**Kick-off: bare frame for a 7-inch long-range FPV quadcopter**

Pilots who build their own long-range aircraft want a bare frame that films cleanly and survives rough landings. They add motors, electronics, battery and cameras themselves. We expect to sell 1,500 a year. It is a middle-priced product: buyers pay for protection and finish, but not for waste.

**Flying**
- 7-inch (177.8 mm) propellers, tips at least 20 mm apart.
- No propeller in the pilot's camera across 120 degrees, seen in plan.
- Payload 1.3 kg; bare frame at most 450 g.
- Motors pull up to 18 N each. Every motor mounting must bear twice that.

**Other loads**
- A 1 kg battery presses with 45 N at full thrust.
- A 150 g action camera takes knocks of 50 g (74 N).
- Plugging in the battery pushes with 40 N.

**Room**
- Bare frame packs into 420 x 360 x 90 mm, whatever its adjustments.
- 20 mm clear height for electronics.
- Body at least 5 mm off flat ground; expect grit and damp grass.

**Must accept**
- Motors: four M3 on a 19 mm circle, screws at most 3.5 mm into the base.
- Flight controller: M3 on 30.5 and 20 mm squares. Video transmitter: 20 and 25.5 mm (M2), 30.5 mm (M3).
- Pilot's camera 19 or 20 mm wide, M2 side screws; action camera with the usual two fingers and M5 thumb screw.
- XT60 panel plug, SMA bulkhead aerial socket, 20 to 25 mm battery straps.
- The video aerial's angle is set by hand and holds in flight.

**Service**
- A broken arm is changed in the field with hand tools, electronics left in place.
- USB-C reachable with the frame closed.

We have a general machine shop with sheet cutting and assembly. Outside firms cover moulding, casting, forging, printing, pressing, finishing and catalogue hardware.

# The design

**Keeping the propellers out of the picture**

The camera view decides the layout, so I start there. I measure x from the centre plane, y aft and z up from the ground, in millimetres. The pilot's camera tilts about y -114.5, in the nose.

The obvious layout is a square X. With a body 27 wide each side and 10 of air to the propeller discs, its motors stand at x ±126. About the same centre, the front pair is then at y -93, and the discs leave the camera only 111 degrees. That misses the target.

So I spread the front arms almost sideways and sweep the rear ones back. The front motors go to (±141, -70) and the rear ones to (±125, 135). The front axis is 148 from the camera, 107.5 degrees off straight ahead, and its disc covers asin(88.9/148) = 37 degrees each way. That leaves 70.5 degrees a side, 141 in all. The closest propellers are front and rear on one side, 205.6 apart, so their tips clear by 27.8. The price is long arms.

**Arms that break one at a time**

A one-piece cross would be simple, but one broken arm would scrap it and strip the aircraft. I use four loose arms, clamped between a bottom and a middle plate, both 3 thick. Three M3 screws from below hold each arm: two go into broaching nuts in the middle plate, one into a standoff. The roots butt on each other and on a small central key, so they cannot shuffle inward. An open notch in each root sits against a flight controller screw. It sets the arm's angle at assembly, and lets the arm slide straight out once its three screws are gone.

Arms, plates and key are phenolic laminate. Carbon plate is much stiffer, but it costs more, conducts, and shadows the aerials. Routing suits flat outlines at 1,500 a year and needs no tooling beyond a fixture; every inside corner gets a radius for the cutter.

The design load is 36 N up at a motor. The rear arm is worst: its outer screw is 132 from the motor, and the hole leaves 12.4 of width. At 7.5 thick the stress is 36 x 132 / (12.4 x 7.5²/6) = 41 MPa, against about 100 MPa for the laminate. At 5 thick it would be 92 MPa, with almost nothing in hand. With both arms on a side loaded, the two plates carry 36 x (141 + 125) = 9,580 N mm across the centre plane. Over the arm roots each has at least 69 of sound length there, so bending alone gives 9,580 / (2 x 69 x 3²/6) = 46 MPa.

Stiffness is the weak spot. Taking 7 GPa, 120 of free arm and a mean width of 13.8, the tip gives about 5.9 N/mm. With 60 g of motor and propeller that is √(5,900/0.06)/2π, or 50 Hz. This may show in the video or limit the flight controller's tuning.

**The body between the decks**

Six aluminium standoffs 22 long carry a 2.5 top plate. The flight controller's M3 x 32 screws come up through both lower plates, so they change from outside. They leave 16.7 of stud above their nuts and end 3.5 below the top plate. A longer screw could touch it.

The battery lies on a rubber pad on the top plate. Between the middle and tail standoffs the span is 85. Beside the lightening window the plate is 24.4 wide, and 45 N gives 889 / (24.4 x 2.5²/6) = 35 MPa. The front bay is worse: it spans 88 with 21 of width, so 990 / (21 x 2.5²/6) = 45 MPa. The rear bay overhangs the arms, so the middle plate carries the tail standoffs' 23 N. Where its window leaves 18 of width, that gives 23 x 42 / (18 x 3²/6) = 36 MPa.

Open sides would be lighter, but they let in grass and grit. I close them with four PC-ABS panels, 1.6 thick. Simple moulds pay at this volume; casting or forging dies would not. The panels' ears drop over the standoffs, and their lower edges rise over the arm roots to let the motor wires out. The right front panel has an 18 x 12 window for the USB plug. The rear panels are open beside the video transmitter, for air and access. The catch is that a panel comes off only after the top plate.

**A nose that takes the knocks**

The camera sits between two milled rings of 7075 aluminium, 5 thick and 26 apart, joined by a turned bar. Silicone inserts button into the rings and leave 20 for the camera, whose own M2 screws clamp its tilt.

**Soft pieces under hard screws**

The action camera mount, the four feet and the rear skid are moulded in TPU. A screw tightened on TPU loses its grip as the plastic creeps. The mount and feet therefore get flanged aluminium limiters, 4 long, which carry the clamp force and hold the soft piece under their flanges. The skid is lightly loaded and does without, so its screws must be driven gently.

Taken at the camera's pivot, the 74 N acts 9.5 above the top plate. It tips the mount about one end of its base, 37.5 from the far pair of limiters: 74 x 9.5 / 37.5 = 19 N on two flanges.

Each foot wraps an arm's tip and is held by the two outer motor screws. Those are M3 x 14: less 4 of limiter and 7.5 of arm, 2.5 enters the motor. The inner two are M3 x 10 and also enter 2.5. Longer screws would reach the windings, so a card in the box gives the buyer both lengths.

**The aerial and the plug**

A fixed aerial post would be lighter, but its angle could not be set. I hinge a glass-filled nylon mast in a fork at the end of a tail bracket. It leans 15 degrees aft and swings 45 either way between stops. Its hub is 4 thick with a 1 mm rubber washer each side, in a fork 5.6 wide, so each washer is squeezed by 0.2. I estimate 0.18 N m of friction once the rubber has relaxed, against 0.1 N m from an aerial in flight. The aerial's lead runs through the bracket, under the hinge and up a channel in the mast. The bracket also holds the radio receiver.

The battery plug screws to an apron on a nylon tail block. If one leg beside the plug window takes the whole push, 40 x 4.2 / (7.3 x 3²/6) = 15 MPa.

**Building it**

Eight long screws stand in the bottom plate as pilots. The arms drop over them, then the key, then the middle plate with its nuts pressed in. Standoffs, cage, tail bracket and mast follow, then rear panels, front panels and top plate. The mount, tail block, skid, pad and feet go on last. Standoffs, nuts, threaded inserts, washers and screws are all bought.

**Against the brief**

- Propeller tips: met, 27.8 mm.
- Camera view: met, 141 degrees. From the action camera's pivot it is 116; a lens ahead of the pivot sees more.
- Twice peak thrust: met on strength by these sums, 41 MPa in the arm and 46 MPa across the plates. Arm stiffness is the main risk and must be tested in flight; the remedy is carbon plate cut to the same outlines.
- Payload of 1.3 kg: met on strength, by the thrust and battery cases; flying with it is to be tested.
- Battery, 45 N: met on strength, 45 MPa; how far the overhanging rear bay sags is to be tested.
- Camera knock, 74 N: to be tested. My sum takes it at the pivot, but the camera's centre is higher, so the flanges and prongs see more.
- Plug push, 40 N: met, 15 MPa against about 100 for damp glass-filled nylon.
- Mass: the pieces add up to about 365 g. That is within 450 g, to be confirmed on the scales.
- Packed size: met. It is 371 long with the mast fully aft, 327 wide, and 78 high with the mast at its highest.
- Clear height: met except under the front battery strap, 22 mm between the decks and 22 - 1.8 = 20.2 above the flight controller's four nuts. Those are thin M3 nuts to ISO 4035, 1.8 high, because full ones would leave 19.6, just short; with fewer threads they need gentler tightening. The strap runs under the top plate, and if over 0.2 thick leaves less than 20 above the nuts. The standoffs, cage rings, panels and the tail bracket's sleeves must grow to suit.
- Ground clearance: not shown under load. Bare, the body has 5.7 mm under the lowest screw heads, and the mast at its full aft stop, 7.3. The mast's rear corner is cut off from below, level with the ground at that stop; whole, it would be only about 3.3 mm up. The hinge's 0.2 of play, with the stop 5 from the pivot and the corner 34, can take back 0.2 + 0.2 x 34/5 = 1.6, which leaves 7.3 - 1.6 = 5.7. With 1.3 kg aboard, 16.3 N with the frame's own weight, the arms sag about 16.3 / (4 x 5.9) = 0.7, so both come down to 5.0, with no margin. The feet must be made taller.
- Grit and damp grass: to be tested. The panels keep most of it out, but the vents and rear openings are not sealed.
- Rough landings: to be tested, by dropping a loaded frame on its feet, skid and nose.
- Interfaces: met. The hole patterns are as asked, and motor screws enter 2.5 mm of the 3.5 allowed. The pilot's camera gets 20, the action camera 3.2 gaps and a 5.2 hole, the straps 36, the plug a 16 x 8.4 window. The SMA socket's hole is 6.5 wide and 4 deep, so it needs the long thread.
- Aerial holds its angle: to be tested.
- Arm change: met, three screws at the root and the motor's four, with the electronics left in place.
- USB access: met, for sockets 33 to 38 above the ground.
- Cost: not costed.

design.py (build123d, millimetres) builds the pieces and their assembly, and ends with product, the parts list, where each made piece names the folder of its shop programs. Its other words: bodies: what moves as one, the first standing still; joins: how the copies of a body hold; joints: a tree, each at 0 in the pose drawn; holds_by: the pair that keeps a setting, or hand, or load; stops: copies that meet at the end of a range; order: each copy with the way it comes from, and how far; show: about six seconds of the product at work; carries: the load of its use; yearly: how many are made in a year; spec: the ratings, loads, sizes and flows of such a product; tools: tool points with their payload. Part 1 of 2:

FILE: design.py
"""Bare frame of a 7-inch long-range FPV quadcopter. x to its left, y aft, z up."""
import math

from build123d import *


FOOT_H, ARM_T, PLATE_T, TOP_T, PAD_T, POST_L = 10.5, 7.5, 3, 2.5, 2, 22
BOTTOM_Z = FOOT_H - PLATE_T
MIDDLE_Z = FOOT_H + ARM_T
DECK_Z = MIDDLE_Z + PLATE_T
TOP_Z = DECK_Z + POST_L
ROOF_Z = TOP_Z + TOP_T
M2_CLEAR, M3_CLEAR, M3_CORE, M2_CORE = 2.2, 3.2, 2.5, 1.6
TAPPING_CLEAR, TAPPING_PILOT = 2.4, 1.75  # for a 2.2 thread-forming screw
SINK_D = 6.8  # for ISO 10642 M3
BROACH_HOLE, BROACH_SEAT_D, BROACH_SEAT = 4.2, 5.8, 1.2  # for a KF2-M3 broaching nut
BROACH_D, BROACH_H, KNURL_D, KNURL_L, KNURL_TEETH = 5.56, 1.5, 4.68, 1.5, 18  # the nut; its knurl cuts splines into the laminate
DRAFT = 1
SLIP, CLEAR, LEAD_IN = 0.1, 0.4, 0.3
STANDING = (Align.CENTER, Align.CENTER, Align.MIN)

# Flight controller patterns, M3. Their screws come up through both plates and are changed from outside
STACK_Y, STACK_SQUARE, SMALL_STACK, STACK_SCREW_L = -10, 30.5, 20, 32

# Arms. Outlines are corners (x, y, radius); a pad's x runs out along its arm
FRONT_MOTOR, FRONT_ANGLE = (141, -70), -15
REAR_MOTOR, REAR_ANGLE = (125, 135), 48
MOTOR_CIRCLE, MOTOR_RELIEF = 19, 7  # 2806.5 and 2807 motors: 4 x M3 on a 19 circle
PAD_TIP = [(0, 7.5, 3), (5, 10.3, 5), (11.5, 10.3, 4), (20.5, 3, 2)]
PAD_NECK = [(-25, 5.7, 50), (-10, 10.3, 10), (-5, 10.3, 5)]
KITE = [(10.8, 0, 1.3), (16, -3, 1.6), (19, 0, 1.6), (16, 3, 1.6)]
ROOT_PLAY, ROOT_EDGE, NOTCH_R = 0.05, 19.5, M3_CLEAR / 2  # each root butts on the key and on its twin
NOTCH, NOTCH_LIP = STACK_SQUARE / 2 + NOTCH_R, 4.5  # a notch round a stack screw clocks each arm, and lets it slide out alone
FRONT_ROOT = [(43, -50.5, 20), (18, -69, 4), (10, -69, 4), (10, -53, 4), (ROOT_PLAY, -46, 1), (ROOT_PLAY, -33.9, 0), (7.1, STACK_Y - NOTCH, 1.5), (NOTCH, STACK_Y - NOTCH, NOTCH_R),
              (NOTCH, STACK_Y - NOTCH + NOTCH_LIP, 1), (ROOT_EDGE, STACK_Y - NOTCH + NOTCH_LIP, 1), (ROOT_EDGE, -29, 2)]
REAR_ROOT = [(ROOT_EDGE, 5.2, 2), (ROOT_EDGE, STACK_Y + NOTCH - NOTCH_LIP, 1), (NOTCH, STACK_Y + NOTCH - NOTCH_LIP, 1), (NOTCH, STACK_Y + NOTCH, NOTCH_R), (9, STACK_Y + NOTCH, 2),
             (5.8, 2.15, 1), (ROOT_PLAY, 7.9, 0), (ROOT_PLAY, 19, 1), (10, 31, 4), (19.5, 30, 4)]
KEY = [(0, -33.9, 1), (5, -28.9, 1), (5, 2.9, 1), (0, 7.9, 1)]
KEY_SLOT = (0, -13, 24, 4)

# Screw places, on the left side
FRONT_NUTS = [(35.5, -40.5), (6.5, -38)]  # the inner one
REAR_NUTS = [(35.5, 37.5), (6, 15)]  # the inner one
FRONT_POST, MID_POST, TAIL_POST = (15.5, -63), (14, 25), (14, 110)
CAGE_TOP_SCREW = (15.5, -96.5)
CAGE_FOOT_SCREW = (15.5, -100)
NOSE_SCREW, FLANK_SCREW = (14, -84), (14.5, 98.5)  # into the panels' bosses
BRACKET_SCREW = (5.5, TAIL_POST[1])
VIDEO_Y, VIDEO_SQUARES = 68, ((30.5, M3_CLEAR), (25.5, M2_CLEAR), (20, M2_CLEAR))  # video transmitter patterns

# Plates: left halves, from the nose aft
BOTTOM = [(7, -120.5, 3), (12.7, -124.5, 1), (12.7, -106, 1.3), (18.7, -106, 1), (18.7, -82, 10), (17.5, -72, 10), (19.5, -62, 5), (22, -47, 5), (39, -46, 3),
          (46, -37.5, 2), (19.5, -29, 4), (19.5, 3, 4), (46.5, 35.5, 2), (39, 46.5, 2), (21, 31, 6), (8, 31, 4), (4, 25, 3)]
BOTTOM_WINDOWS = [[(4, -90, 2), (8, -82, 2), (4, -74, 2)], [(3, -20, 2), (8, -10, 2), (3, 0, 2)]]
MIDDLE = [(7, -64, 3), (11, -68, 2), (19.3, -68, 3), (19.3, -47.5, 1.5), (39, -49.5, 2), (51.5, -38, 1.5), (44, -33.5, 4), (19.5, -28, 4), (19.5, 8.5, 4),
          (48, 38.5, 1.5), (42, 51.5, 2), (18.2, 30.5, 4.5), (18.2, 56, 3), (16, 59, 3), (16, 77, 3), (18.2, 80, 3), (18.2, 115, 3), (9, 119, 3)]
MIDDLE_WINDOWS = [[(3, -58, 1.5), (8, -53, 2), (3, -46, 1.5)], [(3, -17, 1.5), (7, -10, 2), (3, -3, 1.5)],
                  [(3, 60, 2), (7, 68, 2), (3, 76, 2)], [(5, 89, 2), (9, 93, 2), (9, 99, 2), (5, 105, 2)]]
TOP = [(19, -100, 2), (19, -95, 1.5), (20, -93, 1.5), (20, -73, 1.5), (19, -71, 1.5), (19, -59, 4), (17.5, -54, 4), (17.5, 10, 6), (19, 17, 6), (19, 29, 4),
       (16.2, 34, 3), (16.2, 97, 3), (17.2, 101, 3), (17.2, 119, 3)]
TOP_WINDOWS = [[(4, -90, 2), (9, -84, 2), (9, -74, 2), (4, -68, 2)], [(3, -24, 2), (7, -19, 2), (7, 0, 2), (2, 7, 1.5)], [(4, 36, 2), (4, 65, 2)], [(4, 80, 2), (4, 97, 2)]]
PAD = [(-13.5, -45), (-6.5, -36), (-6.5, -27), (7, -36), (7, -48), (9.5, -50), (14, -44), (14, 14), (8, 18), (8, 29), (10.5, 32), (10.5, 100), (4.5, 100), (4.5, 74), (-4, 80),
       (-4, 100), (-10.5, 100), (-10.5, 33), (-5, 29), (-5, 17), (-11, 8), (-13.5, 4)]
PAD_R = 0.5
PAD_WINDOW = [(-6.5, -20), (7, -29), (7, 3), (4.5, 5), (4.5, 66), (-4, 72), (-4, 35), (0.5, 31), (0.5, 10), (-6.5, 0)]

# Camera cage; outlines are (y, z, radius)
CAGE_GAP, RING_T, RING_WEB, RING_BEVEL, CAMERA_W = 26, 5, 1.6, 2, 20  # takes a 19 or 20 mm FPV camera
RING_BROW = [(-124.5, BOTTOM_Z, 0), (-129.5, 20, 0), (-120.5, 38.5, 0), (-101.3, ROOF_Z, 0)]
RING_BACK = [(-101.3, TOP_Z, 1.3), (-92, TOP_Z, 1), (-91, 35, 3), (-95.5, FOOT_H, 1), (-107.5, FOOT_H, 1.3), (-107.5, BOTTOM_Z, 0)]
RING_REBATE = [(-125.6, 20, 2), (-118, 36.2, 2), (-100.3, 42.3, 1.5), (-100, 32, 2), (-107.8, 13, 2), (-122.6, 13, 2)]
RING_STEP = 0.4  # depth of the recess in the inner face
REBATE_X = RING_STEP + RING_WEB
RING_RECESS = [*RING_REBATE[:2], (-107, 40, 1.5), (-107, 36.2, 1), (-99, 36.2, 2), *RING_REBATE[4:]]
RING_WINDOW = [(-124, 20.5, 2), (-118.3, 32.3, 2), (-110, 35, 2), (-100.8, 34, 2), (-109, 14.3, 2), (-121.5, 15, 2)]
RING_THREAD, RING_DRILL = 7, 9
INSERT_FLANGE, INSERT_GRIP = 0.8, 0.2
INSERT_BEVEL = 0.8
INSERT_LIP, INSERT_LIP_T = 0.7, 0.8  # buttons through the ring like a grommet
CAMERA_HOLES = [(-114.5, 23), (-114.5, 17.5), (-107, 31.5)]
CAMERA_SLOT = ((-111, 29), (-112.2, 26))
BROW_AT, BROW_D, BROW_NECK, BROW_ROOT = (-102.6, 39.2), 7, 5, 5
BROW_RIBS, BROW_PITCH, BROW_GROOVE = 7, 2.8, 1.5
BROW_THREAD, BROW_DRILL = 5, 7

# Standoffs and tail bar: hexagon spacers, M3. The ears and sleeves that lie on their flats keep the standoffs from turning
POST_FLATS, POST_THREAD, POST_EDGE, TAIL_BAR_L = 5, 8, 0.3, 37
POST_HOLE = POST_FLATS + 2 * SLIP
SLEEVE_D, SLEEVE_DRAFT, SLEEVE_NIP = 8, 0.2, 0.05  # the tail bracket's sleeves, which the top plate clamps down

# Side panels: corners (y, z, x) of the outer face, and the facets between them
PANEL_WALL, LIP_T, GROOVE_DEPTH, BODY_X = 1.6, 1.6, 0.4, 27
LIP_Z = ROOF_Z - 0.5
FRONT_CORNERS = dict(
    a=(-100.5, TOP_Z - CLEAR, 20), b=(-71, TOP_Z - CLEAR, 21.8), c=(-68, LIP_Z, 22), d=(-47.5, LIP_Z, 23), e=(-28, LIP_Z, 22.8), f=(3, LIP_Z, 23), g=(33, LIP_Z, 22),
    h=(33, 25.5, 21.5), i=(12, 22.5, 23.5), j=(3.5, 20.5, 24), k=(-4.5, 13, 23), l=(-12, 13, 23), m=(-27, 22.5, 25), n=(-38, 23, 24), o=(-46, 24, 22.5),
    p=(-50, MIDDLE_Z + CLEAR, 21.5),
    q=(-69.5, MIDDLE_Z + CLEAR, 22.5), r=(-71, FOOT_H, 21), s=(-89.5, FOOT_H, 20.3), t=(-116, 11, 20), u=(-116, 12.5, 20), v=(-108.5, 14, 20), w=(-94.5, 35.5, 20),
    A=(-72, 39, 24), B=(-81.5, 25.5, 24), C=(-89.5, 14.5, 21.2), D=(-68, 33, 21.8), E=(-50, 34.5, 25), F=(-65.5, 25, 23.5), G=(-27, 36, 25.5),
    H=(-16.5, 31, 26.5), I=(14.5, 28.5, 24.5), J=(26.5, 37.5, 23.5))
FRONT_FACETS = ("wab wbA wAB wBC wCv vCs vst vtu CBr Crs Bqr bcA cdA AdD ADB BDF BFq DdE DEF FEo Fop Fpq deE eGE EGn Eno GHn nHm mHl lHk Hjk HIj jIi iIh "
                "IJh Jgh HJI HgJ Hfg GfH efG")
FRONT_VENTS = [(1.2, (-69.5, 30.5), (-63.5, 33.5)), (1.2, (-59, 35.5), (-49, 39.5)), (1.2, (-78, 24.5), (-74.5, 27.5)), (2, (-49, 27.5), (-37.5, 30.5)),
               (1.6, (-103.5, 14.2), (-97.5, 16.6)), (1.2, (-93.5, 15.5), (-89, 18)), (1.3, (-21.5, 37), (-15, 33.3), (8, 38.5)), (1.7, (5, 33.3), (8.5, 31.3)),
               (1.7, (9.8, 35), (12.8, 33.2)), (1.7, (16, 35.3), (19, 36.7)), (1.2, (-57.3, 25.8), (-53.3, 21.3)), (1.2, (-59.3, 23.7), (-56.4, 20.5)),
               (1.2, (-61.5, 22), (-60.1, 20.4)), (1.2, (-54, 26.6), (-51.5, 23.8))]
FRONT_SCOOP = [(-70.5, 37.2, 0.6), (-51, 42.3, 0.5), (-50.3, 41.2, 0.5), (-66, 36, 1), (-74.5, 30, 0.5), (-75.5, 30.8, 0.5)]
FRONT_GROOVES = [(1, (-41, 40), (-34.5, 42.5)), (1, (-34.5, 37), (-28, 39.5)), (1, (-18, 39), (-14, 41)), (1, (-10.5, 30.5), (-4.5, 28)),
                 (1, (-35, 24.2), (-18.5, 30.2)), (1, (-47, 34.2), (-28, 35.3)), (1, (11.5, 39.2), (29, 42))]
FRONT_LIPS = [(-53, -28, 17.9), (8, 32, 19.4)]  # from y, to y, inner x; the front battery strap passes between them
USB_Z, USB_WINDOW = 35.5, (18, 12, 3)  # in the right panel, for a USB-C plug of 12.35 x 6.5 at any usual height of the flight controller
LUG_X = TAIL_BAR_L / 2 + PANEL_WALL
REAR_CORNERS = dict(
    a=(33.5, LIP_Z, LUG_X), b=(84, LIP_Z, LUG_X), c=(114.5, LIP_Z, LUG_X), d=(122.5, 38, LUG_X), e=(118.5, 22, LUG_X), f=(114.5, 12.5, LUG_X), g=(110.5, 9.3, LUG_X),
    h=(105, 9.6, LUG_X), i=(98.5, 15.5, LUG_X), j=(94, 18.2, 20.6), m=(72.5, 18.2, 20.6), l=(72.5, 21, 21), n=(83, 30.5, 20.6), o=(83, 33, 22.4),
    p=(82, 36.5, 21.4), q=(69.5, 37, 21.4), r=(67.5, 31.5, 21.4), s=(60.5, 31.5, 21.4), t=(58.5, 37, 21.4), u=(52.5, 37, 21.4), v=(53.5, 28.5, 21.4), w=(50, 18.5, 20.6),
    x=(37.5, DECK_Z + CLEAR, 20.6), y=(33.5, 29, 19.4), z=(20, 29, 19.4), Z=(20, 38, 19.4), Y=(33.5, 38, 19.4),
    A=(37.5, 38, 21.4), B=(38.5, 26, 21.4), C=(95, 30.5, 20.6), D=(116, 37.5, 21.4), E=(95, 23, 21.8), F=(112, 26, 21.2), G=(104, 20, LUG_X))
REAR_FACETS = "YZz Yzy aYA YyA yBA yxB xwB Bwv BvA Avu aAu aut atb tqb tsr trq qpb pob boc oDc cDd onC oCD DCF DFe Ded nlE nEC CEF lmj ljE Eji EiG EGF FGe Gih Ghg Ggf Gfe"
REAR_VENTS = [(1.2, (84, 40), (95, 40))]
REAR_GROOVES = [(1, (49.5, 40.5), (75, 40.5)), (1, (77.8, 38.5), (82, 42.5)), (1, (40, 26.5), (51, 28.5)), (1.8, (86, 31.5), (114, 37)), (1.2, (52.5, 43.3), (56, 43.3))]
REAR_LIPS = [(98, 103.5, 17.6)]  # the rear battery strap passes ahead of it
AERIAL_AT, AERIAL_D, AERIAL_BORE, AERIAL_X = (64, 35.7), 7, 4.4, BODY_X
LUG_AT = (108, 13.5)
EAR_T, EAR_W, BOSS_T, BOSS_W = 2, 8.8, 7, 4.6
EAR_TOP_Z, EAR_LOW_Z, EAR_TONGUE_Z = TOP_Z - CLEAR - EAR_T / 2, 28, 33.5
RING_EAR, SCREW_BOSS = (EAR_W, EAR_T, POST_HOLE), (BOSS_W, BOSS_T, TAPPING_PILOT)  # width, thickness, hole
SLEEVE_EAR = (SLEEVE_D + 2 * PANEL_WALL, EAR_T, SLEEVE_D + 3 * SLIP)
FRONT_EARS = [(FRONT_POST, EAR_TOP_Z, *RING_EAR), (FRONT_POST, EAR_LOW_Z, *RING_EAR), (MID_POST, EAR_TOP_Z, *RING_EAR), (NOSE_SCREW, FOOT_H + BOSS_T / 2 - SLIP / 2, *SCREW_BOSS)]
REAR_EARS = [(MID_POST, EAR_TONGUE_Z, *RING_EAR), (TAIL_POST, EAR_TOP_Z, *SLEEVE_EAR), (FLANK_SCREW, DECK_Z + BOSS_T / 2 - SLIP / 2, *SCREW_BOSS)]

# Limiter: a flanged sleeve that carries a screw's force past a soft piece, and holds that piece under its flange
LIMITER_D, LIMITER_L, FLANGE_D, FLANGE_T, LIMITER_GRIP = 4.8, 4, 7, 0.5, 0.2
SOFT_T = LIMITER_L - FLANGE_T + SLIP  # the soft piece is a little thicker than the room under the flange

# Guard; its x runs out along the arm
GUARD_WALL, GUARD_TAPER, GUARD_START, GUARD_EDGE = 1.7, 3, 1, 0.5
GUARD_PEG, PEG_GRIP, PEG_BORE, PEG_X = 3.5, 0.1, 2.4, 15.4  # the hollow peg holds until the motor's screws do
GUARD_HEEL = [(-6, 2.5, 3), (0.5, 9.8, 2)]
GUARD_RAMP = [(7, 0), (23, 9.8)]  # (x, z) of the slope under the tip
GUARD_BILGE = [(5.5, 0), (12.5, 8.6)]  # (y, z) of the slope under each side
GUARD_SEAT_D = FLANGE_D + 0.2  # the motor takes M3 x 14 through the limiters and M3 x 10 inboard; longer screws cut its windings
GUARD_RELIEF, GUARD_FLOOR = 5.5, 2.5
GUARD_POCKET = [(4.6, 1.4, 1), (11, 1.4, 1), (13.2, 5.6, 1), (18.5, 2, 1)]
RECESS_W, RECESS_DEPTH, RECESS_Z = 11, 0.5, 13
TIP_GROOVE, TIP_GROOVE_Z = 2, 11

# Skid under the rear bay
SKID = [(19.8, 73.5, 2), (19.8, 94, 2)]
SKID_H, SKID_TAPER, SKID_WALL = 8.5, 4, 5
SKID_SCREW, SKID_POCKET = (4.5, 83.5), (32, 14)  # the pocket's width and length
SKID_RELIEF = [(7.5, 75.5, 2), (18.5, 75.5, 2), (18.5, 86.5, 2), (12, 86.5, 2), (7.5, 79.5, 2)]  # over the heads of the video transmitter's screws
SKID_RELIEF_H = 2.4

# Action camera mount: GoPro fingers, 3.2 gaps, M5
MOUNT_T, MOUNT_W, PRONG_T, PRONG_GAP, MOUNT_HOLE = SOFT_T, 18.2, 3, 3.2, 5.2
MOUNT_PIVOT = (-87, 55)
MOUNT_BASE = [(19.6, -100.6, 3), (19.6, -59, 3)]
VISOR_Y, VISOR_Z, MOUNT_BEVEL = -100.9, ROOF_Z - 1, 0.8
THUMB_ROOM = 14  # for the shank of the camera's thumb screw, on the right
MOUNT_SIDE = [(-107, VISOR_Z, 0), (-104.3, 50, 0), (-98.3, 54.4, 0), (-87, 64.5, 6.5), (-79.5, 55.5, 3), (-78.5, 52.8, 2), (-70, ROOF_Z + MOUNT_T - 0.5, 0), (-70, ROOF_Z, 0),
              (VISOR_Y, ROOF_Z, 0), (VISOR_Y, VISOR_Z, 0)]
MOUNT_GAP_FLOOR = [(-98, 56), (-92, 47), (-82, 47), (-74, 51.5)]
MOUNT_POCKET = (-97.8, 12, 4, 3.5)  # y, width, length, depth
NUT_FLATS, NUT_POCKET = 7.6, 3  # grips an ISO 4035 M5 nut, 8 across flats

# Tail block; its apron takes an XT60E-M panel plug
BLOCK_FOOT = [(7, 108, 0), (10, 105.5, 0), (18, 105.5, 0), (18.5, 119, 0), (15.5, 122.5, 0)]
BLOCK_CROWN = [(6, 114, 0), (9, 111.5, 0), (14.5, 111.5, 0), (15, 118, 0), (12.5, 121, 0)]
BLOCK_H, BLOCK_SEAT, BLOCK_SEAT_D = 4.3, 1.5, 6.4
APRON_Y, APRON_T, APRON_W, APRON_Z = 121, 3, 30.6, 33
PLUG_WINDOW, PLUG_Z, PLUG_SCREWS, PLUG_SCREW_D = (16, 8.4), 38.7, 25, 2.7
PLUG_FLANGE_H, PLUG_TRAVEL = 15.8, 16  # the bracket's rim is lowered for the flange, so that the plug slides in from aft

# Tail bracket and antenna mast
PIVOT, MAST_LEAN, MAST_SWING = (178.5, 15.5), 15, 45
BOSS_R, TONGUE_T, NECK_W, NECK_L, NECK_ANGLE = 6, 5, 6, 16, 49
HUB_R, HUB_T, HEEL_R, HEEL_ANGLE = 4, 4, 5.8, 230  # the friction disc; the step from its hub to its rim stops the mast leaning aft
WASHER_BORE, WASHER_T, WASHER_SQUEEZE, SPIGOT_D = 4.5, 1, 0.2, 4.8  # a rubber washer, stretched on a spigot on each side of the hub, keeps the mast set
FORK_W = HUB_T + 2 * (WASHER_T - WASHER_SQUEEZE)  # at the pivot
CHEEK_X, SPOT_D, FORK_TOP, FORK_REACH, FORK_DRAFT, FORK_LEAD = 5, 6.8, 10, 8.5, 0.6, 0.5  # the fork round the mast's tongue
PIVOT_NUT_X, PIVOT_NUT_FLATS = 4.8, 5.7  # pocket for an ISO 10511 M3 nut
BOOM_SIDE = [(104, DECK_Z), (104, 32.5), (143, 32.5), (172, 29.3)]
BOOM_BELLY = [(171, 11.3), (157, 17.5), (141, DECK_Z)]
BOOM_PLAN = [(13.5, 105, 0), (13.5, 141, 6), (6, 166, 6), (6, 190, 0)]
BOOM_WALL = 2
# The aerial's lead, RG178, runs through the tray's notches, over the bar in the boom's hollow, under the hinge and up the mast's channel
LEAD_W, LEAD_EXIT, LEAD_EXIT_Z = 3, (167, 171), 15.3
LEAD_EYE, LEAD_EYE_Z = [(5.6, 160, 0.4), (4.8, 163, 0.4)], 18
TIE_AT, TIE_SLOT = (2.5, 134), (3.4, 1.5)  # for a cable tie that takes the pull off the transmitter's plug
TRAY = [(LEAD_W / 2, 104, 0), (LEAD_W / 2, 114.5, 1), (9, 114.5, 1), (11.2, 116.5, 1), (11.2, 140, 1), (LEAD_W / 2, 140, 0.5), (LEAD_W / 2, 143, 0.5)]  # for the radio receiver
INSERT_D, INSERT_L, INSERT_CORE, INSERT_BOSS = 4, 5, 5, 6  # heat-set inserts, M3, in bosses that are cored from above
BOOM_HOLLOW = [(10.4, 142, 1), (3.8, 165, 1), (3.8, 168, 1)]
NOSE_POCKET, NOSE_FLOOR = [(3.7, 169.7, 0.8), (3.7, 174.8, 0.8)], 21.2
MAST_T, MAST_ROUND = 7, 2.5
MAST_SIDE = [(7.4, 8), (11.5, 8), (14, 14.5, 10), (20, 21.5, 4), (22.1, 21.9, 0.6), (24.4, 26, 0.6), (19.3, 28.5, 6), (19.3, 55), (7.4, 55)]  # the rear corner is cut level with the ground at the aft stop
CHANNEL_FROM, CHANNEL_TO = (10.3, 11.5), 51
CAP_Z, CAP_T, CAP_D, CAP_Y, CAP_BEAK, CAP_BLEND = 52, 4, 11.5, 25, (2, 2), 1.2
SMA_HOLE, SMA_FLAT = 6.5, 6  # D hole for an SMA bulkhead socket with the long thread


def both(points):
    """Places on the left side and their twins on the right."""
    return [(side * x, y) for x, y in points for side in (1, -1)]


def whole(half):
    """A symmetric outline from its left half."""
    return half + [(-x, y, r) for x, y, r in half[::-1] if x]


def square(y, side):
    return both([(side / 2, y - side / 2), (side / 2, y + side / 2)])


def polar(r, angle):
    return r * math.cos(math.radians(angle)), r * math.sin(math.radians(angle))


def outline(corners, plane=Plane.XY):
    """A face through corners (u, v) or (u, v, radius)."""
    points = [c[:2] for c in corners]
    if sum(a[0] * b[1] - a[1] * b[0] for a, b in zip(points, points[1:] + points[:1])) < 0:
        points.reverse()
    with BuildSketch(plane) as sketch:
        Polygon(*points, align=None)
        for u, v, radius in (c for c in corners if c[2:] and c[2]):
            fillet(sketch.vertices().sort_by_distance((u, v, 0))[0], radius)
    return sketch.sketch


def strokes(lines, plane):
    """Round-ended slots, each given as its width and the points along it."""
    with BuildSketch(plane) as sketch:
        for width, *points in lines:
            for a, b in zip(points, points[1:]):
                SlotCenterPoint(((a[0] + b[0]) / 2, (a[1] + b[1]) / 2), b, width)
    return sketch.sketch


def on_arm(points, motor, angle):
    """Places of the frame as seen from an arm's motor axis."""
    cos, sin = polar(1, angle)
    return [((x - motor[0]) * cos + (y - motor[1]) * sin, (y - motor[1]) * cos - (x - motor[0]) * sin, *rest) for x, y, *rest in points]


def both_edges(edge):
    """The right edge of an arm outward, then its left edge back."""
    return [(x, -y, r) for x, y, r in edge] + edge[::-1]


MOTOR_HOLES = [polar(MOTOR_CIRCLE / 2, 45 + 90 * k) for k in range(4)]
GUARD_HOLES = [(x, y) for x, y in MOTOR_HOLES if x > 0]
STACK_HOLES = square(STACK_Y, STACK_SQUARE)
NUT_HOLES = both(FRONT_NUTS + REAR_NUTS)
PRESS_NUTS = NUT_HOLES + both([SKID_SCREW])
ARM_POSTS = both([FRONT_POST, MID_POST])
ALL_POSTS = ARM_POSTS + both([TAIL_POST])
MOUNT_SCREWS = both([CAGE_TOP_SCREW, FRONT_POST])


def arm(motor, angle, root, screws):
    with BuildPart() as part:
        with BuildSketch():
            add(outline(both_edges(PAD_NECK + PAD_TIP) + on_arm(root, motor, angle)[::-1]))
            add(outline(KITE), mode=Mode.SUBTRACT)
            Circle(MOTOR_RELIEF / 2, mode=Mode.SUBTRACT)
            with Locations(*MOTOR_HOLES, *on_arm(screws, motor, angle)):
                Circle(M3_CLEAR / 2, mode=Mode.SUBTRACT)
        extrude(amount=ARM_T)
    return part.part


def make_front_arm():
    return arm(FRONT_MOTOR, FRONT_ANGLE, FRONT_ROOT, FRONT_NUTS + [FRONT_POST])


def make_rear_arm():
    return arm(REAR_MOTOR, REAR_ANGLE, REAR_ROOT, REAR_NUTS + [MID_POST])


def make_arm_key():
    with BuildPart() as part:
        with BuildSketch():
            add(outline(whole(KEY)))
            with Locations(KEY_SLOT[:2]):
                SlotOverall(*KEY_SLOT[2:], rotation=90, mode=Mode.SUBTRACT)
        extrude(amount=ARM_T)
    return part.part


def plate(half, windows, holes, thickness):
    with BuildPart() as part:
        with BuildSketch():
            add(outline(whole(half)))
            for window in windows:
                add(outline(whole(window)), mode=Mode.SUBTRACT)
            for places, d in holes:
                with Locations(*places):
                    Circle(d / 2, mode=Mode.SUBTRACT)
        extrude(amount=thickness)
    return part.part


def make_bottom_plate():
    stacks = STACK_HOLES + square(STACK_Y, SMALL_STACK)
    return plate(BOTTOM, BOTTOM_WINDOWS, [(NUT_HOLES + ARM_POSTS + both([CAGE_FOOT_SCREW]) + stacks, M3_CLEAR), (both([NOSE_SCREW]), TAPPING_CLEAR)], PLATE_T)


def make_middle_plate():
    holes = [(ALL_POSTS + STACK_HOLES + square(STACK_Y, SMALL_STACK) + both([BRACKET_SCREW]), M3_CLEAR), (both([FLANK_SCREW]), TAPPING_CLEAR)]
    holes += [(square(VIDEO_Y, side), d) for side, d in VIDEO_SQUARES]
    with BuildPart() as part:
        add(plate(MIDDLE, MIDDLE_WINDOWS, holes, PLATE_T))
        with Locations(*[(x, y, PLATE_T) for x, y in PRESS_NUTS]):
            CounterBoreHole(BROACH_HOLE / 2, BROACH_SEAT_D / 2, BROACH_SEAT)
    return part.part


def make_top_plate():
    with BuildPart() as part:
        add(plate(TOP, TOP_WINDOWS, [(MOUNT_SCREWS + both([TAIL_POST]), M3_CLEAR)], TOP_T))
        with Locations(*[(x, y, TOP_T) for x, y in both([MID_POST])]):
            CounterSinkHole(M3_CLEAR / 2, SINK_D / 2, counter_sink_angle=90)
    return part.part


def make_battery_pad():
    with BuildPart() as part:
        with BuildSketch():
            add(outline([(*p, PAD_R) for p in PAD]))
            add(outline([(*p, PAD_R) for p in PAD_WINDOW]), mode=Mode.SUBTRACT)
        extrude(amount=PAD_T)
    return part.part


def blind_thread(d, core, thread, drilled):
    """A tapped hole from z = 0 down, with its drill's point."""
    with BuildPart() as hole:
        with BuildSketch(Plane.XZ):
            point = core / 2 / math.tan(math.radians(59))
            Polygon((0, 0), (0, -drilled - point), (core / 2, -drilled), (core / 2, -thread), (d / 2, -thread), (d / 2, -LEAD_IN), (d / 2 + LEAD_IN, 0), align=None)
        revolve(axis=Axis.Z)
    return hole.part


def right_hand(left):
    with BuildPart() as part:
        mirror(left, about=Plane.YZ)
    return part.part


def make_left_cage_ring():
    """x = 0 is the inner face."""
    tapped = blind_thread(3, M3_CORE, RING_THREAD, RING_DRILL)
    with BuildPart() as part:
        extrude(outline(RING_BROW + RING_BACK, Plane.YZ), RING_T)
        outer = part.faces().sort_by(Axis.X)[-1].edges()
        chamfer([outer.sort_by_distance((RING_T, (a[0] + b[0]) / 2, (a[1] + b[1]) / 2))[0] for a, b in zip(RING_BROW, RING_BROW[1:])], RING_BEVEL)
        extrude(outline(RING_REBATE, Plane.YZ.offset(REBATE_X)), RING_T, mode=Mode.SUBTRACT)
        extrude(outline(RING_RECESS, Plane.YZ), RING_STEP, mode=Mode.SUBTRACT)
        extrude(outline(RING_WINDOW, Plane.YZ), RING_T, mode=Mode.SUBTRACT)
        with BuildSketch(Plane.YZ):
            with Locations(BROW_AT):
                Circle(M2_CLEAR / 2)
        extrude(amount=RING_T, mode=Mode.SUBTRACT)
        with Locations((RING_T / 2, CAGE_TOP_SCREW[1], TOP_Z), Location((RING_T / 2, CAGE_FOOT_SCREW[1], FOOT_H), (180, 0, 0))):
            add(tapped, mode=Mode.SUBTRACT)
    return part.part


def make_right_cage_ring():
    return right_hand(make_left_cage_ring())


def make_left_camera_insert():
    """x = 0 is the shoulder that lies in the ring's recess."""
    flange = (CAGE_GAP - CAMERA_W) / 2 + RING_STEP
    with BuildPart() as part:
        for start, length, grown in ((-flange, flange, INSERT_FLANGE), (0, RING_WEB, INSERT_GRIP), (RING_WEB, INSERT_LIP_T, INSERT_LIP)):
            with BuildSketch(Plane.YZ.offset(start)):
                add(outline(RING_WINDOW))
                offset(amount=grown)
            extrude(amount=length)
        chamfer(part.faces().sort_by(Axis.X)[-1].edges(), INSERT_LIP - INSERT_GRIP)
        chamfer(part.faces().sort_by(Axis.X)[0].edges(), INSERT_BEVEL)
        with BuildSketch(Plane.YZ):
            with Locations(*CAMERA_HOLES):
                Circle(M2_CLEAR / 2)
            add(strokes([(M2_CLEAR, *CAMERA_SLOT)], Plane.XY))
        extrude(amount=RING_T, both=True, mode=Mode.SUBTRACT)
    return part.part


def make_right_camera_insert():
    return right_hand(make_left_camera_insert())


BROW_L = (BROW_RIBS - 1) * BROW_PITCH + BROW_PITCH - BROW_GROOVE
BROW_GROOVES = [CAGE_GAP / 2 + (k - (BROW_RIBS - 2) / 2) * BROW_PITCH for k in range(BROW_RIBS - 1)]


def make_brow_bar():
    tapped = blind_thread(2, M2_CORE, BROW_THREAD, BROW_DRILL)
    with BuildPart() as part:
        with Locations((0, 0, CAGE_GAP / 2)):
            Cylinder(BROW_NECK / 2, CAGE_GAP)
            chamfer(part.edges().filter_by(GeomType.CIRCLE), POST_EDGE)
            Cylinder(BROW_D / 2, BROW_L)
        with BuildSketch(Plane.XZ):
            with Locations(*[(BROW_ROOT / 2, z) for z in BROW_GROOVES]):
                Rectangle(BROW_D, BROW_GROOVE, align=(Align.MIN, Align.CENTER))
        revolve(axis=Axis.Z, mode=Mode.SUBTRACT)
        with Locations((0, 0, CAGE_GAP), Location((0, 0, 0), (180, 0, 0))):
            add(tapped, mode=Mode.SUBTRACT)
    return part.part


def faceted(corners, facets, outer, inner):
    """The layer of a panel between two depths under its outer face."""
    facets = facets.split()
    sides = [frozenset(f[k] + f[k - 1]) for f in facets for k in range(3)]
    rim = [sorted(side) for side in sides if sides.count(side) == 1]

    def at(name, depth):
        y, z, x = corners[name]
        return x - depth, y, z

    loops = [[at(name, depth) for name in facet] for facet in facets for depth in (outer, inner)]
    loops += [[at(a, outer), at(b, outer), at(b, inner), at(a, inner)] for a, b in rim]
    return Solid(Shell([Face(Wire.make_polygon(loop)) for loop in loops])).fix()


def ear(place, z, width, thickness):
    """A drafted lug from the panel's wall round a standoff or a screw."""
    x, y = place
    root, nose, half = x + EAR_W, x - width / 2, width / 2
    thin = (root - nose) * math.tan(math.radians(DRAFT))
    with BuildPart() as part:
        plan = [(root, y + half + thin), (nose, y + half, half - 0.3), (nose, y - half, half - 0.3), (root, y - half - thin)]
        extrude(outline(plan, Plane.XY.offset(z)), thickness / 2, both=True)
        low, high = z - thickness / 2, z + thickness / 2
        extrude(outline([(root, low), (root, high), (nose - 1, high - thin), (nose - 1, low + thin)], Plane.XZ.offset(-y)), width, both=True, mode=Mode.INTERSECT)
    return part.part


def hexagon(flats, stretch=0):
    """Corners of a hexagon with its flats across x, drawn out along y."""
    side = flats / 2 * math.tan(math.radians(30))
    return whole([(0, -2 * side - stretch / 2, 0.4), (flats / 2, -side - stretch / 2, 0.4), (flats / 2, side + stretch / 2, 0.4), (0, 2 * side + stretch / 2, 0.4)])


def ear_hole(place, z, hole):
    """A screw's pilot, or the hole for a standoff or a sleeve, which is slotted lengthwise for the panel's shrinkage."""
    with BuildSketch(Plane.XY.offset(z)) as sketch:
        with Locations(place):
            if hole == TAPPING_PILOT:
                Circle(hole / 2)
            elif hole == POST_HOLE:
                add(outline(hexagon(hole, CLEAR)))
            else:
                SlotOverall(hole + CLEAR, hole, rotation=90)
    return sketch.sketch


def panel(corners, facets, vents, grooves, lips, ears):
    reach = 2 * max(x for y, z, x in corners.values())
    with BuildPart() as inside:
        for *lug, hole in ears:
            add(ear(*lug))
        for start, end, x in lips:
            with BuildSketch(Plane.YZ.offset(x + EAR_W)):
                with Locations((start, LIP_Z - LIP_T)):
                    Rectangle(end - start, LIP_T, align=Align.MIN)
            extrude(amount=EAR_W, dir=(-1, 0, 0), taper=DRAFT)
        add(faceted(corners, facets, PANEL_WALL / 2, reach / 2), mode=Mode.INTERSECT)
    with BuildPart() as scores:
        extrude(strokes(grooves, Plane.YZ), reach)
        add(faceted(corners, facets, -1, GROOVE_DEPTH), mode=Mode.INTERSECT)
    with BuildPart() as part:
        add(faceted(corners, facets, 0, PANEL_WALL))
        extrude(strokes(vents, Plane.YZ), reach, mode=Mode.SUBTRACT)
        add(scores.part, mode=Mode.SUBTRACT)
        add(inside.part)
        for place, z, width, thickness, hole in ears:
            extrude(ear_hole(place, z, hole), thickness, both=True, mode=Mode.SUBTRACT)
    return part.part


def make_left_front_panel():
    with BuildPart() as part:
        add(panel(FRONT_CORNERS, FRONT_FACETS, FRONT_VENTS, FRONT_GROOVES, FRONT_LIPS, FRONT_EARS))
        extrude(outline(FRONT_SCOOP, Plane.YZ), BODY_X, mode=Mode.SUBTRACT)
    return part.part


def make_right_front_panel():
    with BuildPart() as part:
        add(right_hand(make_left_front_panel()))
        with BuildSketch(Plane.YZ):
            with Locations((STACK_Y, USB_Z)):
                RectangleRounded(*USB_WINDOW)
        extrude(amount=-BODY_X, mode=Mode.SUBTRACT)
    return part.part


def make_left_rear_panel():
    with BuildPart() as part:
        add(panel(REAR_CORNERS, REAR_FACETS, REAR_VENTS, REAR_GROOVES, REAR_LIPS, REAR_EARS))
        with BuildSketch(Plane.YZ.offset(LUG_X)):
            with Locations(AERIAL_AT):
                Circle(AERIAL_D / 2)
        extrude(amount=AERIAL_X - LUG_X, taper=DRAFT)
        with BuildSketch(Plane.YZ.offset(AERIAL_X)):
            with Locations(AERIAL_AT):
                Circle(AERIAL_BORE / 2)
        extrude(amount=AERIAL_X / 2, dir=(-1, 0, 0), taper=DRAFT, mode=Mode.SUBTRACT)
        with BuildSketch(Plane.YZ):
            with Locations(LUG_AT):
                Circle(M3_CLEAR / 2)
        extrude(amount=AERIAL_X, mode=Mode.SUBTRACT)
    return part.part


def make_right_rear_panel():
    return right_hand(make_left_rear_panel())


def grown(corners, by):
    """The corners of an anticlockwise outline, moved out by that much."""
    moved = []
    for before, (x, y, r), after in zip(corners[-1:] + corners[:-1], corners, corners[1:] + corners[:1]):
        a, b = Vector(y - before[1], before[0] - x).normalized(), Vector(after[1] - y, x - after[0]).normalized()
        way = (a + b) / (1 + a.dot(b))
        moved.append((x + way.X * by, y + way.Y * by, r and max(r + math.copysign(1, a.cross(b).Z) * by, 0)))
    return moved


def drafted(corners, z0, z1, angle):
    """A prism on an anticlockwise outline at z0 that narrows toward z1."""
    narrow = grown(corners, -abs(z1 - z0) * math.tan(math.radians(angle)))
    with BuildPart() as part:
        loft([outline(corners, Plane.XY.offset(z0)), outline(narrow, Plane.XY.offset(z1))], ruled=True)
    return part.part


def limiter_hole():
    """From the face that the limiter stands on, z = 0, up to its flange, with a lead-in."""
    r = (LIMITER_D - LIMITER_GRIP) / 2
    with BuildPart() as hole:
        with BuildSketch(Plane.XZ):
            Polygon((0, 0), (r, 0), (r, SOFT_T - LEAD_IN), (r + LEAD_IN, SOFT_T), (0, SOFT_T), align=None)
        revolve(axis=Axis.Z)
    return hole.part


def make_guard():
    """On the motor's axis, with its sole on z = 0."""
    pad = both_edges([(*PAD_NECK[-1][:2], 0)] + PAD_TIP)
    rim = [(x, y, r) for x, y, r in grown(pad, GUARD_WALL) if x > GUARD_START and y > 0][::-1]
    sole = both_edges(GUARD_HEEL + rim)
    with BuildPart() as wall:
        add(drafted(sole, FOOT_H, MIDDLE_Z, DRAFT))
        chamfer(wall.faces().sort_by(Axis.Z)[-1].edges(), GUARD_EDGE)
        add(drafted(grown(pad, ARM_T * math.tan(math.radians(DRAFT / 2))), MIDDLE_Z, FOOT_H, DRAFT / 2), mode=Mode.SUBTRACT)
        split(bisect_by=Plane(origin=(GUARD_START, 0, FOOT_H), z_dir=(1, 0, -math.tan(math.radians(DRAFT)))))
        tip, shoulder = rim[-1][:2], rim[-2][:2]
        recesses = [(*((x, side * y) for x, y in (shoulder, tip)), RECESS_W, RECESS_Z) for side in (1, -1)] + [(*both_edges([rim[-1]]), TIP_GROOVE, TIP_GROOVE_Z)]
        for a, b, width, floor in recesses:
            a, b = (Vector(*p[:2], MIDDLE_Z) for p in (a, b))
            with BuildSketch(Plane((a + b) / 2, x_dir=b - a, z_dir=(0, 0, -1))):
                Rectangle(width, 2 * (RECESS_DEPTH + GUARD_EDGE / 2))
            extrude(amount=MIDDLE_Z - floor, taper=DRAFT, mode=Mode.SUBTRACT)
    with BuildPart() as peg:
        extrude(outline(grown(KITE, PEG_GRIP), Plane.XY.offset(FOOT_H)), GUARD_PEG)
        chamfer(peg.faces().sort_by(Axis.Z)[-1].edges(), LEAD_IN)
        with Locations((PEG_X, 0, FOOT_H)):
            Cylinder(PEG_BORE / 2, GUARD_PEG, align=STANDING, mode=Mode.SUBTRACT)
    with BuildPart() as part:
        add(drafted(sole, FOOT_H, 0, GUARD_TAPER))
        extrude(outline([*GUARD_RAMP, (GUARD_RAMP[1][0], 0)], Plane.XZ), MOTOR_CIRCLE, both=True, mode=Mode.SUBTRACT)
        for side in (1, -1):
            extrude(outline([(side * y, z) for y, z in GUARD_BILGE + [(GUARD_BILGE[1][0], 0)]], Plane.YZ), 2 * MOTOR_CIRCLE, both=True, mode=Mode.SUBTRACT)
        add([wall.part, peg.part])
        Cone(GUARD_RELIEF / 2 + 0.15, GUARD_RELIEF / 2, FOOT_H, align=STANDING, mode=Mode.SUBTRACT)
        add(drafted(both_edges(GUARD_POCKET), 0, FOOT_H - GUARD_FLOOR, 2 * DRAFT), mode=Mode.SUBTRACT)
        with Locations(*GUARD_HOLES):
            Cone(GUARD_SEAT_D / 2 + 0.15, GUARD_SEAT_D / 2, FOOT_H - SOFT_T, align=STANDING, mode=Mode.SUBTRACT)
        with Locations(*upward(GUARD_HOLES, FOOT_H)):
            add(limiter_hole(), mode=Mode.SUBTRACT)
    return part.part


def make_skid():
    """Hangs from z = 0."""
    y, (width, length) = SKID_SCREW[1], SKID_POCKET
    with BuildPart() as part:
        add(drafted(whole(SKID), 0, -SKID_H, SKID_TAPER))
        add(drafted(whole([(width / 2, y - length / 2, 1), (width / 2, y + length / 2, 1)]), -SKID_H, -SKID_WALL, SKID_TAPER), mode=Mode.SUBTRACT)
        relief = drafted(SKID_RELIEF, 0, -SKID_RELIEF_H, SKID_TAPER)
        add([relief, right_hand(relief)], mode=Mode.SUBTRACT)
        with Locations(*both([SKID_SCREW])):
            Cylinder(M3_CLEAR / 2, 2 * SKID_H, mode=Mode.SUBTRACT)
    return part.part


def leaning(half, z0, z1, lean):
    """The section (x, z) of a wall of that half width at z0 whose faces lean in by that angle toward z1."""
    top = half - abs(z1 - z0) * math.tan(math.radians(lean))
    return [(-half, z0), (half, z0), (top, z1), (-top, z1)]


def make_camera_mount():
    y, z = MOUNT_PIVOT
    above, length = z + MOUNT_W, 2 * MOUNT_W
    with BuildPart() as head:
        extrude(outline(MOUNT_SIDE, Plane.YZ), MOUNT_W / 2, both=True)
        chamfer([edge for flank in head.faces().filter_by(Axis.X) for edge in flank.edges() if edge.center().Z > ROOF_Z + 1], MOUNT_BEVEL)
        extrude(outline(leaning(MOUNT_W / 2, VISOR_Z, above, DRAFT), Plane.XZ.offset(-y)), length, both=True, mode=Mode.INTERSECT)
    with BuildPart() as gap:
        floor = min(z for y, z in MOUNT_GAP_FLOOR)
        extrude(outline([*MOUNT_GAP_FLOOR, (MOUNT_GAP_FLOOR[-1][0], above), (MOUNT_GAP_FLOOR[0][0], above)], Plane.YZ), MOUNT_W, both=True)
        extrude(outline(leaning(PRONG_GAP / 2 - 0.05, floor, above, -0.6), Plane.XZ.offset(-y)), length, both=True, mode=Mode.INTERSECT)
    with BuildPart() as part:
        add(drafted(whole(MOUNT_BASE), ROOF_Z, ROOF_Z + MOUNT_T, 2 * DRAFT))
        with BuildSketch(Plane.YZ):
            with Locations(MOUNT_PIVOT):
                Circle(THUMB_ROOM / 2)
        extrude(amount=-length, mode=Mode.SUBTRACT)
        add(head.part)
        with Locations(*both([((PRONG_T + PRONG_GAP) / 2, 0)])):
            add(gap.part, mode=Mode.SUBTRACT)
        y, width, length, depth = MOUNT_POCKET
        add(drafted(whole([(width / 2, y - length / 2, 1), (width / 2, y + length / 2, 1)]), ROOF_Z, ROOF_Z + depth, 2 * DRAFT), mode=Mode.SUBTRACT)
        with Locations(*[(*p, ROOF_Z) for p in MOUNT_SCREWS]):
            add(limiter_hole(), mode=Mode.SUBTRACT)
        with BuildSketch(Plane.YZ):
            with Locations(MOUNT_PIVOT):
                Circle(MOUNT_HOLE / 2)
        extrude(amount=MOUNT_W, both=True, mode=Mode.SUBTRACT)
        with BuildSketch(Plane.YZ.offset(MOUNT_W / 2 - NUT_POCKET)):
            with Locations(MOUNT_PIVOT):
                RegularPolygon(NUT_FLATS / 2, 6, major_radius=False, rotation=30)
        extrude(amount=NUT_POCKET, mode=Mode.SUBTRACT)
    return part.part


def make_limiter():
    with BuildPart() as part:
        Cylinder(LIMITER_D / 2, LIMITER_L, align=STANDING)
        with Locations((0, 0, LIMITER_L - FLANGE_T)):
            Cylinder(FLANGE_D / 2, FLANGE_T, align=STANDING)
        Cylinder(M3_CLEAR / 2, LIMITER_L, align=STANDING, mode=Mode.SUBTRACT)
    return part.part


def make_tail_block():
    apron = whole([(APRON_W / 2, APRON_Y - APRON_T / 2, 0.5), (APRON_W / 2, APRON_Y + APRON_T / 2, 0.5)])
    foot, crown, top = whole(BLOCK_FOOT), whole(BLOCK_CROWN), ROOF_Z + BLOCK_H
    with BuildPart() as part:
        loft([outline(foot, Plane.XY.offset(ROOF_Z)), outline(crown, Plane.XY.offset(top))], ruled=True)
        with Locations(*[(*p, ROOF_Z) for p in both([TAIL_POST])]):
            Cylinder(BLOCK_SEAT_D / 2 + 0.3, BLOCK_SEAT, align=STANDING)
            Cylinder(M3_CLEAR / 2, 2 * BLOCK_H, mode=Mode.SUBTRACT)
        with Locations(*[(*p, ROOF_Z + BLOCK_SEAT) for p in both([TAIL_POST])]):
            Cone(BLOCK_SEAT_D / 2, BLOCK_SEAT_D / 2 + 0.2, BLOCK_H, align=STANDING, mode=Mode.SUBTRACT)
        add(drafted(apron, ROOF_Z, APRON_Z, DRAFT))
        with BuildSketch(Plane.XZ.offset(-APRON_Y)):
            with Locations((0, PLUG_Z)):
                RectangleRounded(*PLUG_WINDOW, 0.5)
            with Locations(*both([(PLUG_SCREWS / 2, PLUG_Z)])):
                Circle(PLUG_SCREW_D / 2)
        extrude(amount=APRON_T, both=True, mode=Mode.SUBTRACT)
    return part.part


def at_pivot(points):
    return [(PIVOT[0] + y, PIVOT[1] + z) for y, z in points]


def neck_edge(angle, along):
    """A point on the front edge of the mast's neck, when the neck points at that angle."""
    (a, b), (c, d) = polar(NECK_W / 2, angle + 90), polar(along, angle)
    return a + c, b + d


BOOM_NOSE = at_pivot([polar(BOSS_R, 48), polar(BOSS_R, -100)])


def boom_side():
    with BuildSketch(Plane.YZ) as side:
        add(outline(BOOM_SIDE + BOOM_NOSE + BOOM_BELLY))
        with Locations(PIVOT):
            Circle(BOSS_R)
    return side.sketch


def fork_slot():
    """The room that the mast's tongue sweeps; its two flanks are the stops."""
    far, up, heel = 4 * BOSS_R, NECK_ANGLE - MAST_LEAN + MAST_SWING, polar(FORK_REACH, HEEL_ANGLE - MAST_LEAN - MAST_SWING)
    with BuildPart() as slot:
        with BuildSketch(Plane.YZ):
            add(outline(at_pivot([(0, 0), neck_edge(up, 0), neck_edge(up, far), (far, far), (far, -far), (heel[0] - 0.5, -far), heel])))
            with Locations(PIVOT):
                Circle(HUB_R + CLEAR)
        extrude(amount=TONGUE_T, both=True)
        half = FORK_W / 2 - FORK_TOP * math.tan(math.radians(FORK_DRAFT))
        extrude(outline(leaning(half, PIVOT[1] + FORK_TOP, PIVOT[1] - far, -FORK_DRAFT), Plane.XZ.offset(-PIVOT[0])), far, both=True, mode=Mode.INTERSECT)
    return slot.part


def fork_mouth():
    """The lead-in round the cheeks' aft rim, which squeezes the washers as the mast goes in."""
    inner, outer = (FORK_W / 2 - FORK_LEAD, BOSS_R - 2 * FORK_LEAD), (FORK_W / 2 + 2 * FORK_LEAD, BOSS_R + FORK_LEAD)
    with BuildPart() as mouth:
        section = outline([(side * x, PIVOT[1] - r) for side, (x, r) in ((1, inner), (1, outer), (-1, outer), (-1, inner))], Plane.XZ.offset(-PIVOT[0]))
        revolve(section, Axis((0, *PIVOT), (1, 0, 0)), 120)
    return mouth.part


def lead_eye(floor):
    """The window in the boom's roof, down to that level."""
    return drafted(whole(LEAD_EYE), BOOM_SIDE[1][1], floor, DRAFT)


def boom_hollow():
    """Open below, but for the bar that the aerial's lead lies on."""
    low, under = PIVOT[1] - BOSS_R, [(y, z - BOOM_WALL) for y, z in BOOM_SIDE[1:]]
    with BuildPart() as hollow:
        add(drafted(whole(BOOM_HOLLOW), low, BOOM_SIDE[1][1], DRAFT))
        extrude(outline(under + [(under[-1][0], 0), (under[0][0], 0)], Plane.YZ), 2 * BOOM_PLAN[0][0], both=True, mode=Mode.INTERSECT)
        add(drafted(whole([(LEAD_W / 2, y, 0) for y in LEAD_EXIT]), low, LEAD_EXIT_Z, DRAFT))
        add(lead_eye(low), mode=Mode.SUBTRACT)
    return hollow.part

def sleeve_bores():
    with BuildPart() as bores:
        with Locations(*[(*p, DECK_Z) for p in both([TAIL_POST])]):
            add(drafted(hexagon(POST_HOLE + 2 * SLEEVE_DRAFT), 0, POST_L + SLEEVE_NIP, math.degrees(math.atan(SLEEVE_DRAFT / POST_L))))
    return bores.part


def pivot_nut_pocket(depth):
    with BuildPart() as pocket:
        with BuildSketch(Plane.YZ.offset(-PIVOT_NUT_X)):
            with Locations(PIVOT):
                RegularPolygon(PIVOT_NUT_FLATS / 2, 6, major_radius=False, rotation=30)
        extrude(amount=-depth)
    return pocket.part


def make_tail_bracket():
    top = BOOM_SIDE[1][1]
    width = 2 * BOOM_PLAN[0][0]
    with BuildPart() as part:
        add(drafted(whole(BOOM_PLAN), PIVOT[1] - BOSS_R - 1, top + 1, DRAFT))
        extrude(boom_side(), width, both=True, mode=Mode.INTERSECT)
        with Locations(*downward(both([TAIL_POST]), DECK_Z)):
            Cone(SLEEVE_D / 2 + SLEEVE_DRAFT, SLEEVE_D / 2, POST_L + SLEEVE_NIP, align=STANDING)
        add(sleeve_bores(), mode=Mode.SUBTRACT)
        add(drafted(whole(TRAY), top, DECK_Z + BOOM_WALL, DRAFT), mode=Mode.SUBTRACT)
        with BuildSketch(Plane.XY.offset(DECK_Z)):
            with Locations(*both([TIE_AT])):
                SlotOverall(*TIE_SLOT, rotation=90)
        extrude(amount=BOOM_WALL, mode=Mode.SUBTRACT)
        add(boom_hollow(), mode=Mode.SUBTRACT)
        add(lead_eye(LEAD_EYE_Z), mode=Mode.SUBTRACT)
        add(drafted(whole(NOSE_POCKET), top, NOSE_FLOOR, DRAFT), mode=Mode.SUBTRACT)
        add(fork_slot(), mode=Mode.SUBTRACT)
        add(fork_mouth(), mode=Mode.SUBTRACT)
        with Locations(Location((0, *PIVOT), (0, 90, 0))):
            Cylinder(M3_CLEAR / 2, width, mode=Mode.SUBTRACT)
        with Locations(Location((CHEEK_X, *PIVOT), (0, 90, 0))):
            Cylinder(SPOT_D / 2, BOOM_WALL, align=STANDING, mode=Mode.SUBTRACT)
        add(pivot_nut_pocket(BOOM_WALL), mode=Mode.SUBTRACT)
        with Locations(*downward(both([BRACKET_SCREW]), DECK_Z)):
            Cylinder(INSERT_D / 2, INSERT_BOSS, align=STANDING, mode=Mode.SUBTRACT)
        with Locations(*downward(both([BRACKET_SCREW]), DECK_Z + INSERT_BOSS)):
            Cone(INSERT_CORE / 2, INSERT_CORE / 2 + SLIP, top - DECK_Z - INSERT_BOSS, align=STANDING, mode=Mode.SUBTRACT)
        front, rim = APRON_Y + APRON_T / 2 - CLEAR, PLUG_Z - PLUG_FLANGE_H / 2 - CLEAR
        extrude(outline([(front - 1, top), (front, rim), (front + PLUG_TRAVEL, rim), (front + PLUG_TRAVEL + 1, top)], Plane.YZ), width, both=True, mode=Mode.SUBTRACT)
    return part.part


def mast_channel():
    """The way of the aerial's lead, open aft."""
    floor, start = CHANNEL_FROM
    with BuildPart() as channel:
        side = whole([(LEAD_W / 2, start, 1), (LEAD_W / 2, CHANNEL_TO, 1)])
        far = 2 * CAP_Y
        loft([outline(side, Plane.XZ.offset(-floor)), outline(grown(side, (far - floor) * math.tan(math.radians(0.6))), Plane.XZ.offset(-far))], ruled=True)
    return channel.part


def sma_hole(z):
    with BuildSketch(Plane.XY.offset(z)) as hole:
        with Locations((0, CAP_Y)):
            Circle(SMA_HOLE / 2)
        with Locations((0, CAP_Y + SMA_HOLE / 2)):
            Rectangle(SMA_HOLE + 1, SMA_FLAT, align=(Align.CENTER, Align.MAX), mode=Mode.INTERSECT)
    return hole.sketch


def make_antenna_mast():
    """Upright, with its pivot on the x axis."""
    front, back, tip, top = MAST_SIDE[0][0], MAST_SIDE[-2][0], CAP_Y + CAP_D / 2, CAP_Z + CAP_T
    with BuildPart() as cap:
        with BuildSketch(Plane.XY.offset(CAP_Z)):
            add(outline(whole([(MAST_T / 2, front, MAST_ROUND), (MAST_T / 2, front + 2 * MAST_ROUND, 0), (CAP_D / 2, CAP_Y, 0)])))
            with Locations((0, CAP_Y)):
                Circle(CAP_D / 2)
        extrude(amount=CAP_T)
        thin = CAP_D * math.tan(math.radians(DRAFT))
        ridge = whole([(0, CAP_Z, 0), (CAP_D, CAP_Z + thin, 0), (CAP_D, top - thin, 0), (0, top, 0)])
        extrude(outline(ridge, Plane.XZ), 2 * CAP_Y, both=True, mode=Mode.INTERSECT)
        extrude(outline([(tip - CAP_BEAK[0], top), (tip, top - CAP_BEAK[1]), (tip, top)], Plane.YZ), CAP_D, both=True, mode=Mode.SUBTRACT)
        extrude(sma_hole(CAP_Z), CAP_T, mode=Mode.SUBTRACT)
    with BuildPart() as tongue:
        with BuildSketch(Plane.YZ):
            Circle(HEEL_R)
            add(outline([(0, 0), *(polar(NECK_L, angle) for angle in (NECK_ANGLE, (NECK_ANGLE + HEEL_ANGLE) / 2, HEEL_ANGLE))]), mode=Mode.SUBTRACT)
            Circle(HUB_R)
            add(outline([neck_edge(NECK_ANGLE, 0), neck_edge(NECK_ANGLE, NECK_L), MAST_SIDE[1], polar(HEEL_R - CLEAR, NECK_ANGLE - 90)]))
        extrude(amount=TONGUE_T / 2, both=True)
        with Locations(*inward(HUB_T / 2, (0, 0))):
            Cylinder(HUB_R + CLEAR, WASHER_T, align=STANDING, mode=Mode.SUBTRACT)
        Cylinder(SPIGOT_D / 2, FORK_W - 2 * SLIP, rotation=(0, 90, 0))
        Cylinder(M3_CLEAR / 2, MAST_T, rotation=(0, 90, 0), mode=Mode.SUBTRACT)
    with BuildPart() as part:
        blend = [(back, CAP_Z - 3 * CAP_BLEND, 6), (back + CAP_BLEND, CAP_Z + 0.3), (back + CAP_BLEND, MAST_SIDE[-1][1])]
        extrude(outline(MAST_SIDE[:-2] + blend + MAST_SIDE[-1:], Plane.YZ), MAST_T / 2, both=True)
        fillet(part.edges().filter_by(Axis.Z).group_by(Axis.Y)[0], MAST_ROUND)
        add([tongue.part, cap.part])
        add(mast_channel(), mode=Mode.SUBTRACT)
    return part.part


# Standard parts
def screw(d, length, head, key, socket):
    """head: its half section (r, z), from the shank up to the top face."""
    top = head[-1][1]
    with BuildPart() as part:
        with BuildSketch(Plane.XZ):
            Polygon((0, -length), (d / 2 - 0.3, -length), (d / 2, 0.3 - length), *head, (0, top), align=None)
        revolve(axis=Axis.Z)
        with BuildSketch(Plane.XY.offset(top)):
            RegularPolygon(key / 2, 6, major_radius=False)
        extrude(amount=-socket, mode=Mode.SUBTRACT)
    return part.part


def make_button_screw(length):
    """ISO 7380 M3."""
    with BuildPart() as part:
        add(screw(3, length, [(1.5, 0), (2.85, 0), (2.85, 1.65)], 2, 1.1))
        with BuildSketch(Plane.XZ):
            with BuildLine():
                RadiusArc((2.85, 0.25), (1.2, 1.65), -3)
                Polyline((1.2, 1.65), (3, 1.65), (3, 0.25), (2.85, 0.25))
            make_face()
        revolve(axis=Axis.Z, mode=Mode.SUBTRACT)
    return part.part


def make_sunk_screw():
    """ISO 10642 M3 x 8."""
    return screw(3, 8, [(1.5, -1.86), (3.36, 0)], 2, 1.1)


def make_brow_screw():
    """ISO 4762 M2 x 6."""
    return screw(2, 6, [(1, 0), (1.9, 0), (1.9, 1.8), (1.7, 2)], 1.5, 1.1)


def make_panel_screw():
    """Thread-forming pan head screw 2.2 x 9.5."""
    with BuildPart() as part:
        with BuildSketch(Plane.XZ):
            Polygon((0, -9.5), (0.2, -9.5), (1.1, -7.7), (1.1, 0), (2.1, 0), (2.1, 1.1), (1.4, 1.8), (0, 1.8), align=None)
        revolve(axis=Axis.Z)
        with BuildSketch(Plane.XY.offset(1.8)):
            Rectangle(2, 0.5)
            Rectangle(0.5, 2)
        extrude(amount=-1, mode=Mode.SUBTRACT)
    return part.part


def make_nut(d, flats, height, collar=0):
    with BuildPart() as part:
        with BuildSketch():
            RegularPolygon(flats / 2, 6, major_radius=False)
        extrude(amount=height)
        if collar:
            with Locations((0, 0, height)):
                Cone(flats / 2 - 0.15, flats / 2 - 0.55, collar, align=STANDING)
        Cylinder(d / 2, 4 * height, mode=Mode.SUBTRACT)
    return part.part


def make_press_nut():
    """Broaching nut KF2-M3; z = 0 is the underside of its head."""
    with BuildPart() as part:
        Cylinder(BROACH_D / 2, BROACH_H, align=STANDING)
        with BuildSketch():
            Polygon(*[polar((KNURL_D, BROACH_HOLE)[k % 2] / 2, 180 * k / KNURL_TEETH) for k in range(2 * KNURL_TEETH)], align=None)
        extrude(amount=-KNURL_L)
        Cylinder(1.5, 4, mode=Mode.SUBTRACT)
    return part.part


def spacer(length):
    """A hexagon spacer along z from 0, with its flats across x, tapped M3 at both ends."""
    with BuildPart() as part:
        Cylinder(0.59 * POST_FLATS, length, align=STANDING)
        chamfer(part.edges().filter_by(GeomType.CIRCLE), POST_EDGE)
        with BuildSketch():
            RegularPolygon(POST_FLATS / 2, 6, major_radius=False, rotation=30)
        extrude(amount=length, mode=Mode.INTERSECT)
        with Locations((0, 0, 0), (0, 0, length - POST_THREAD)):
            Cylinder(1.5, POST_THREAD, align=STANDING, mode=Mode.SUBTRACT)
    return part.part


def make_standoff():
    return spacer(POST_L)


def make_tail_bar():
    return spacer(TAIL_BAR_L)


def make_bracket_insert():
    """Heat-set insert, M3."""
    with BuildPart() as part:
        with BuildSketch():
            Circle(INSERT_D / 2)
            Circle(1.5, mode=Mode.SUBTRACT)
        extrude(amount=-INSERT_L)
    return part.part
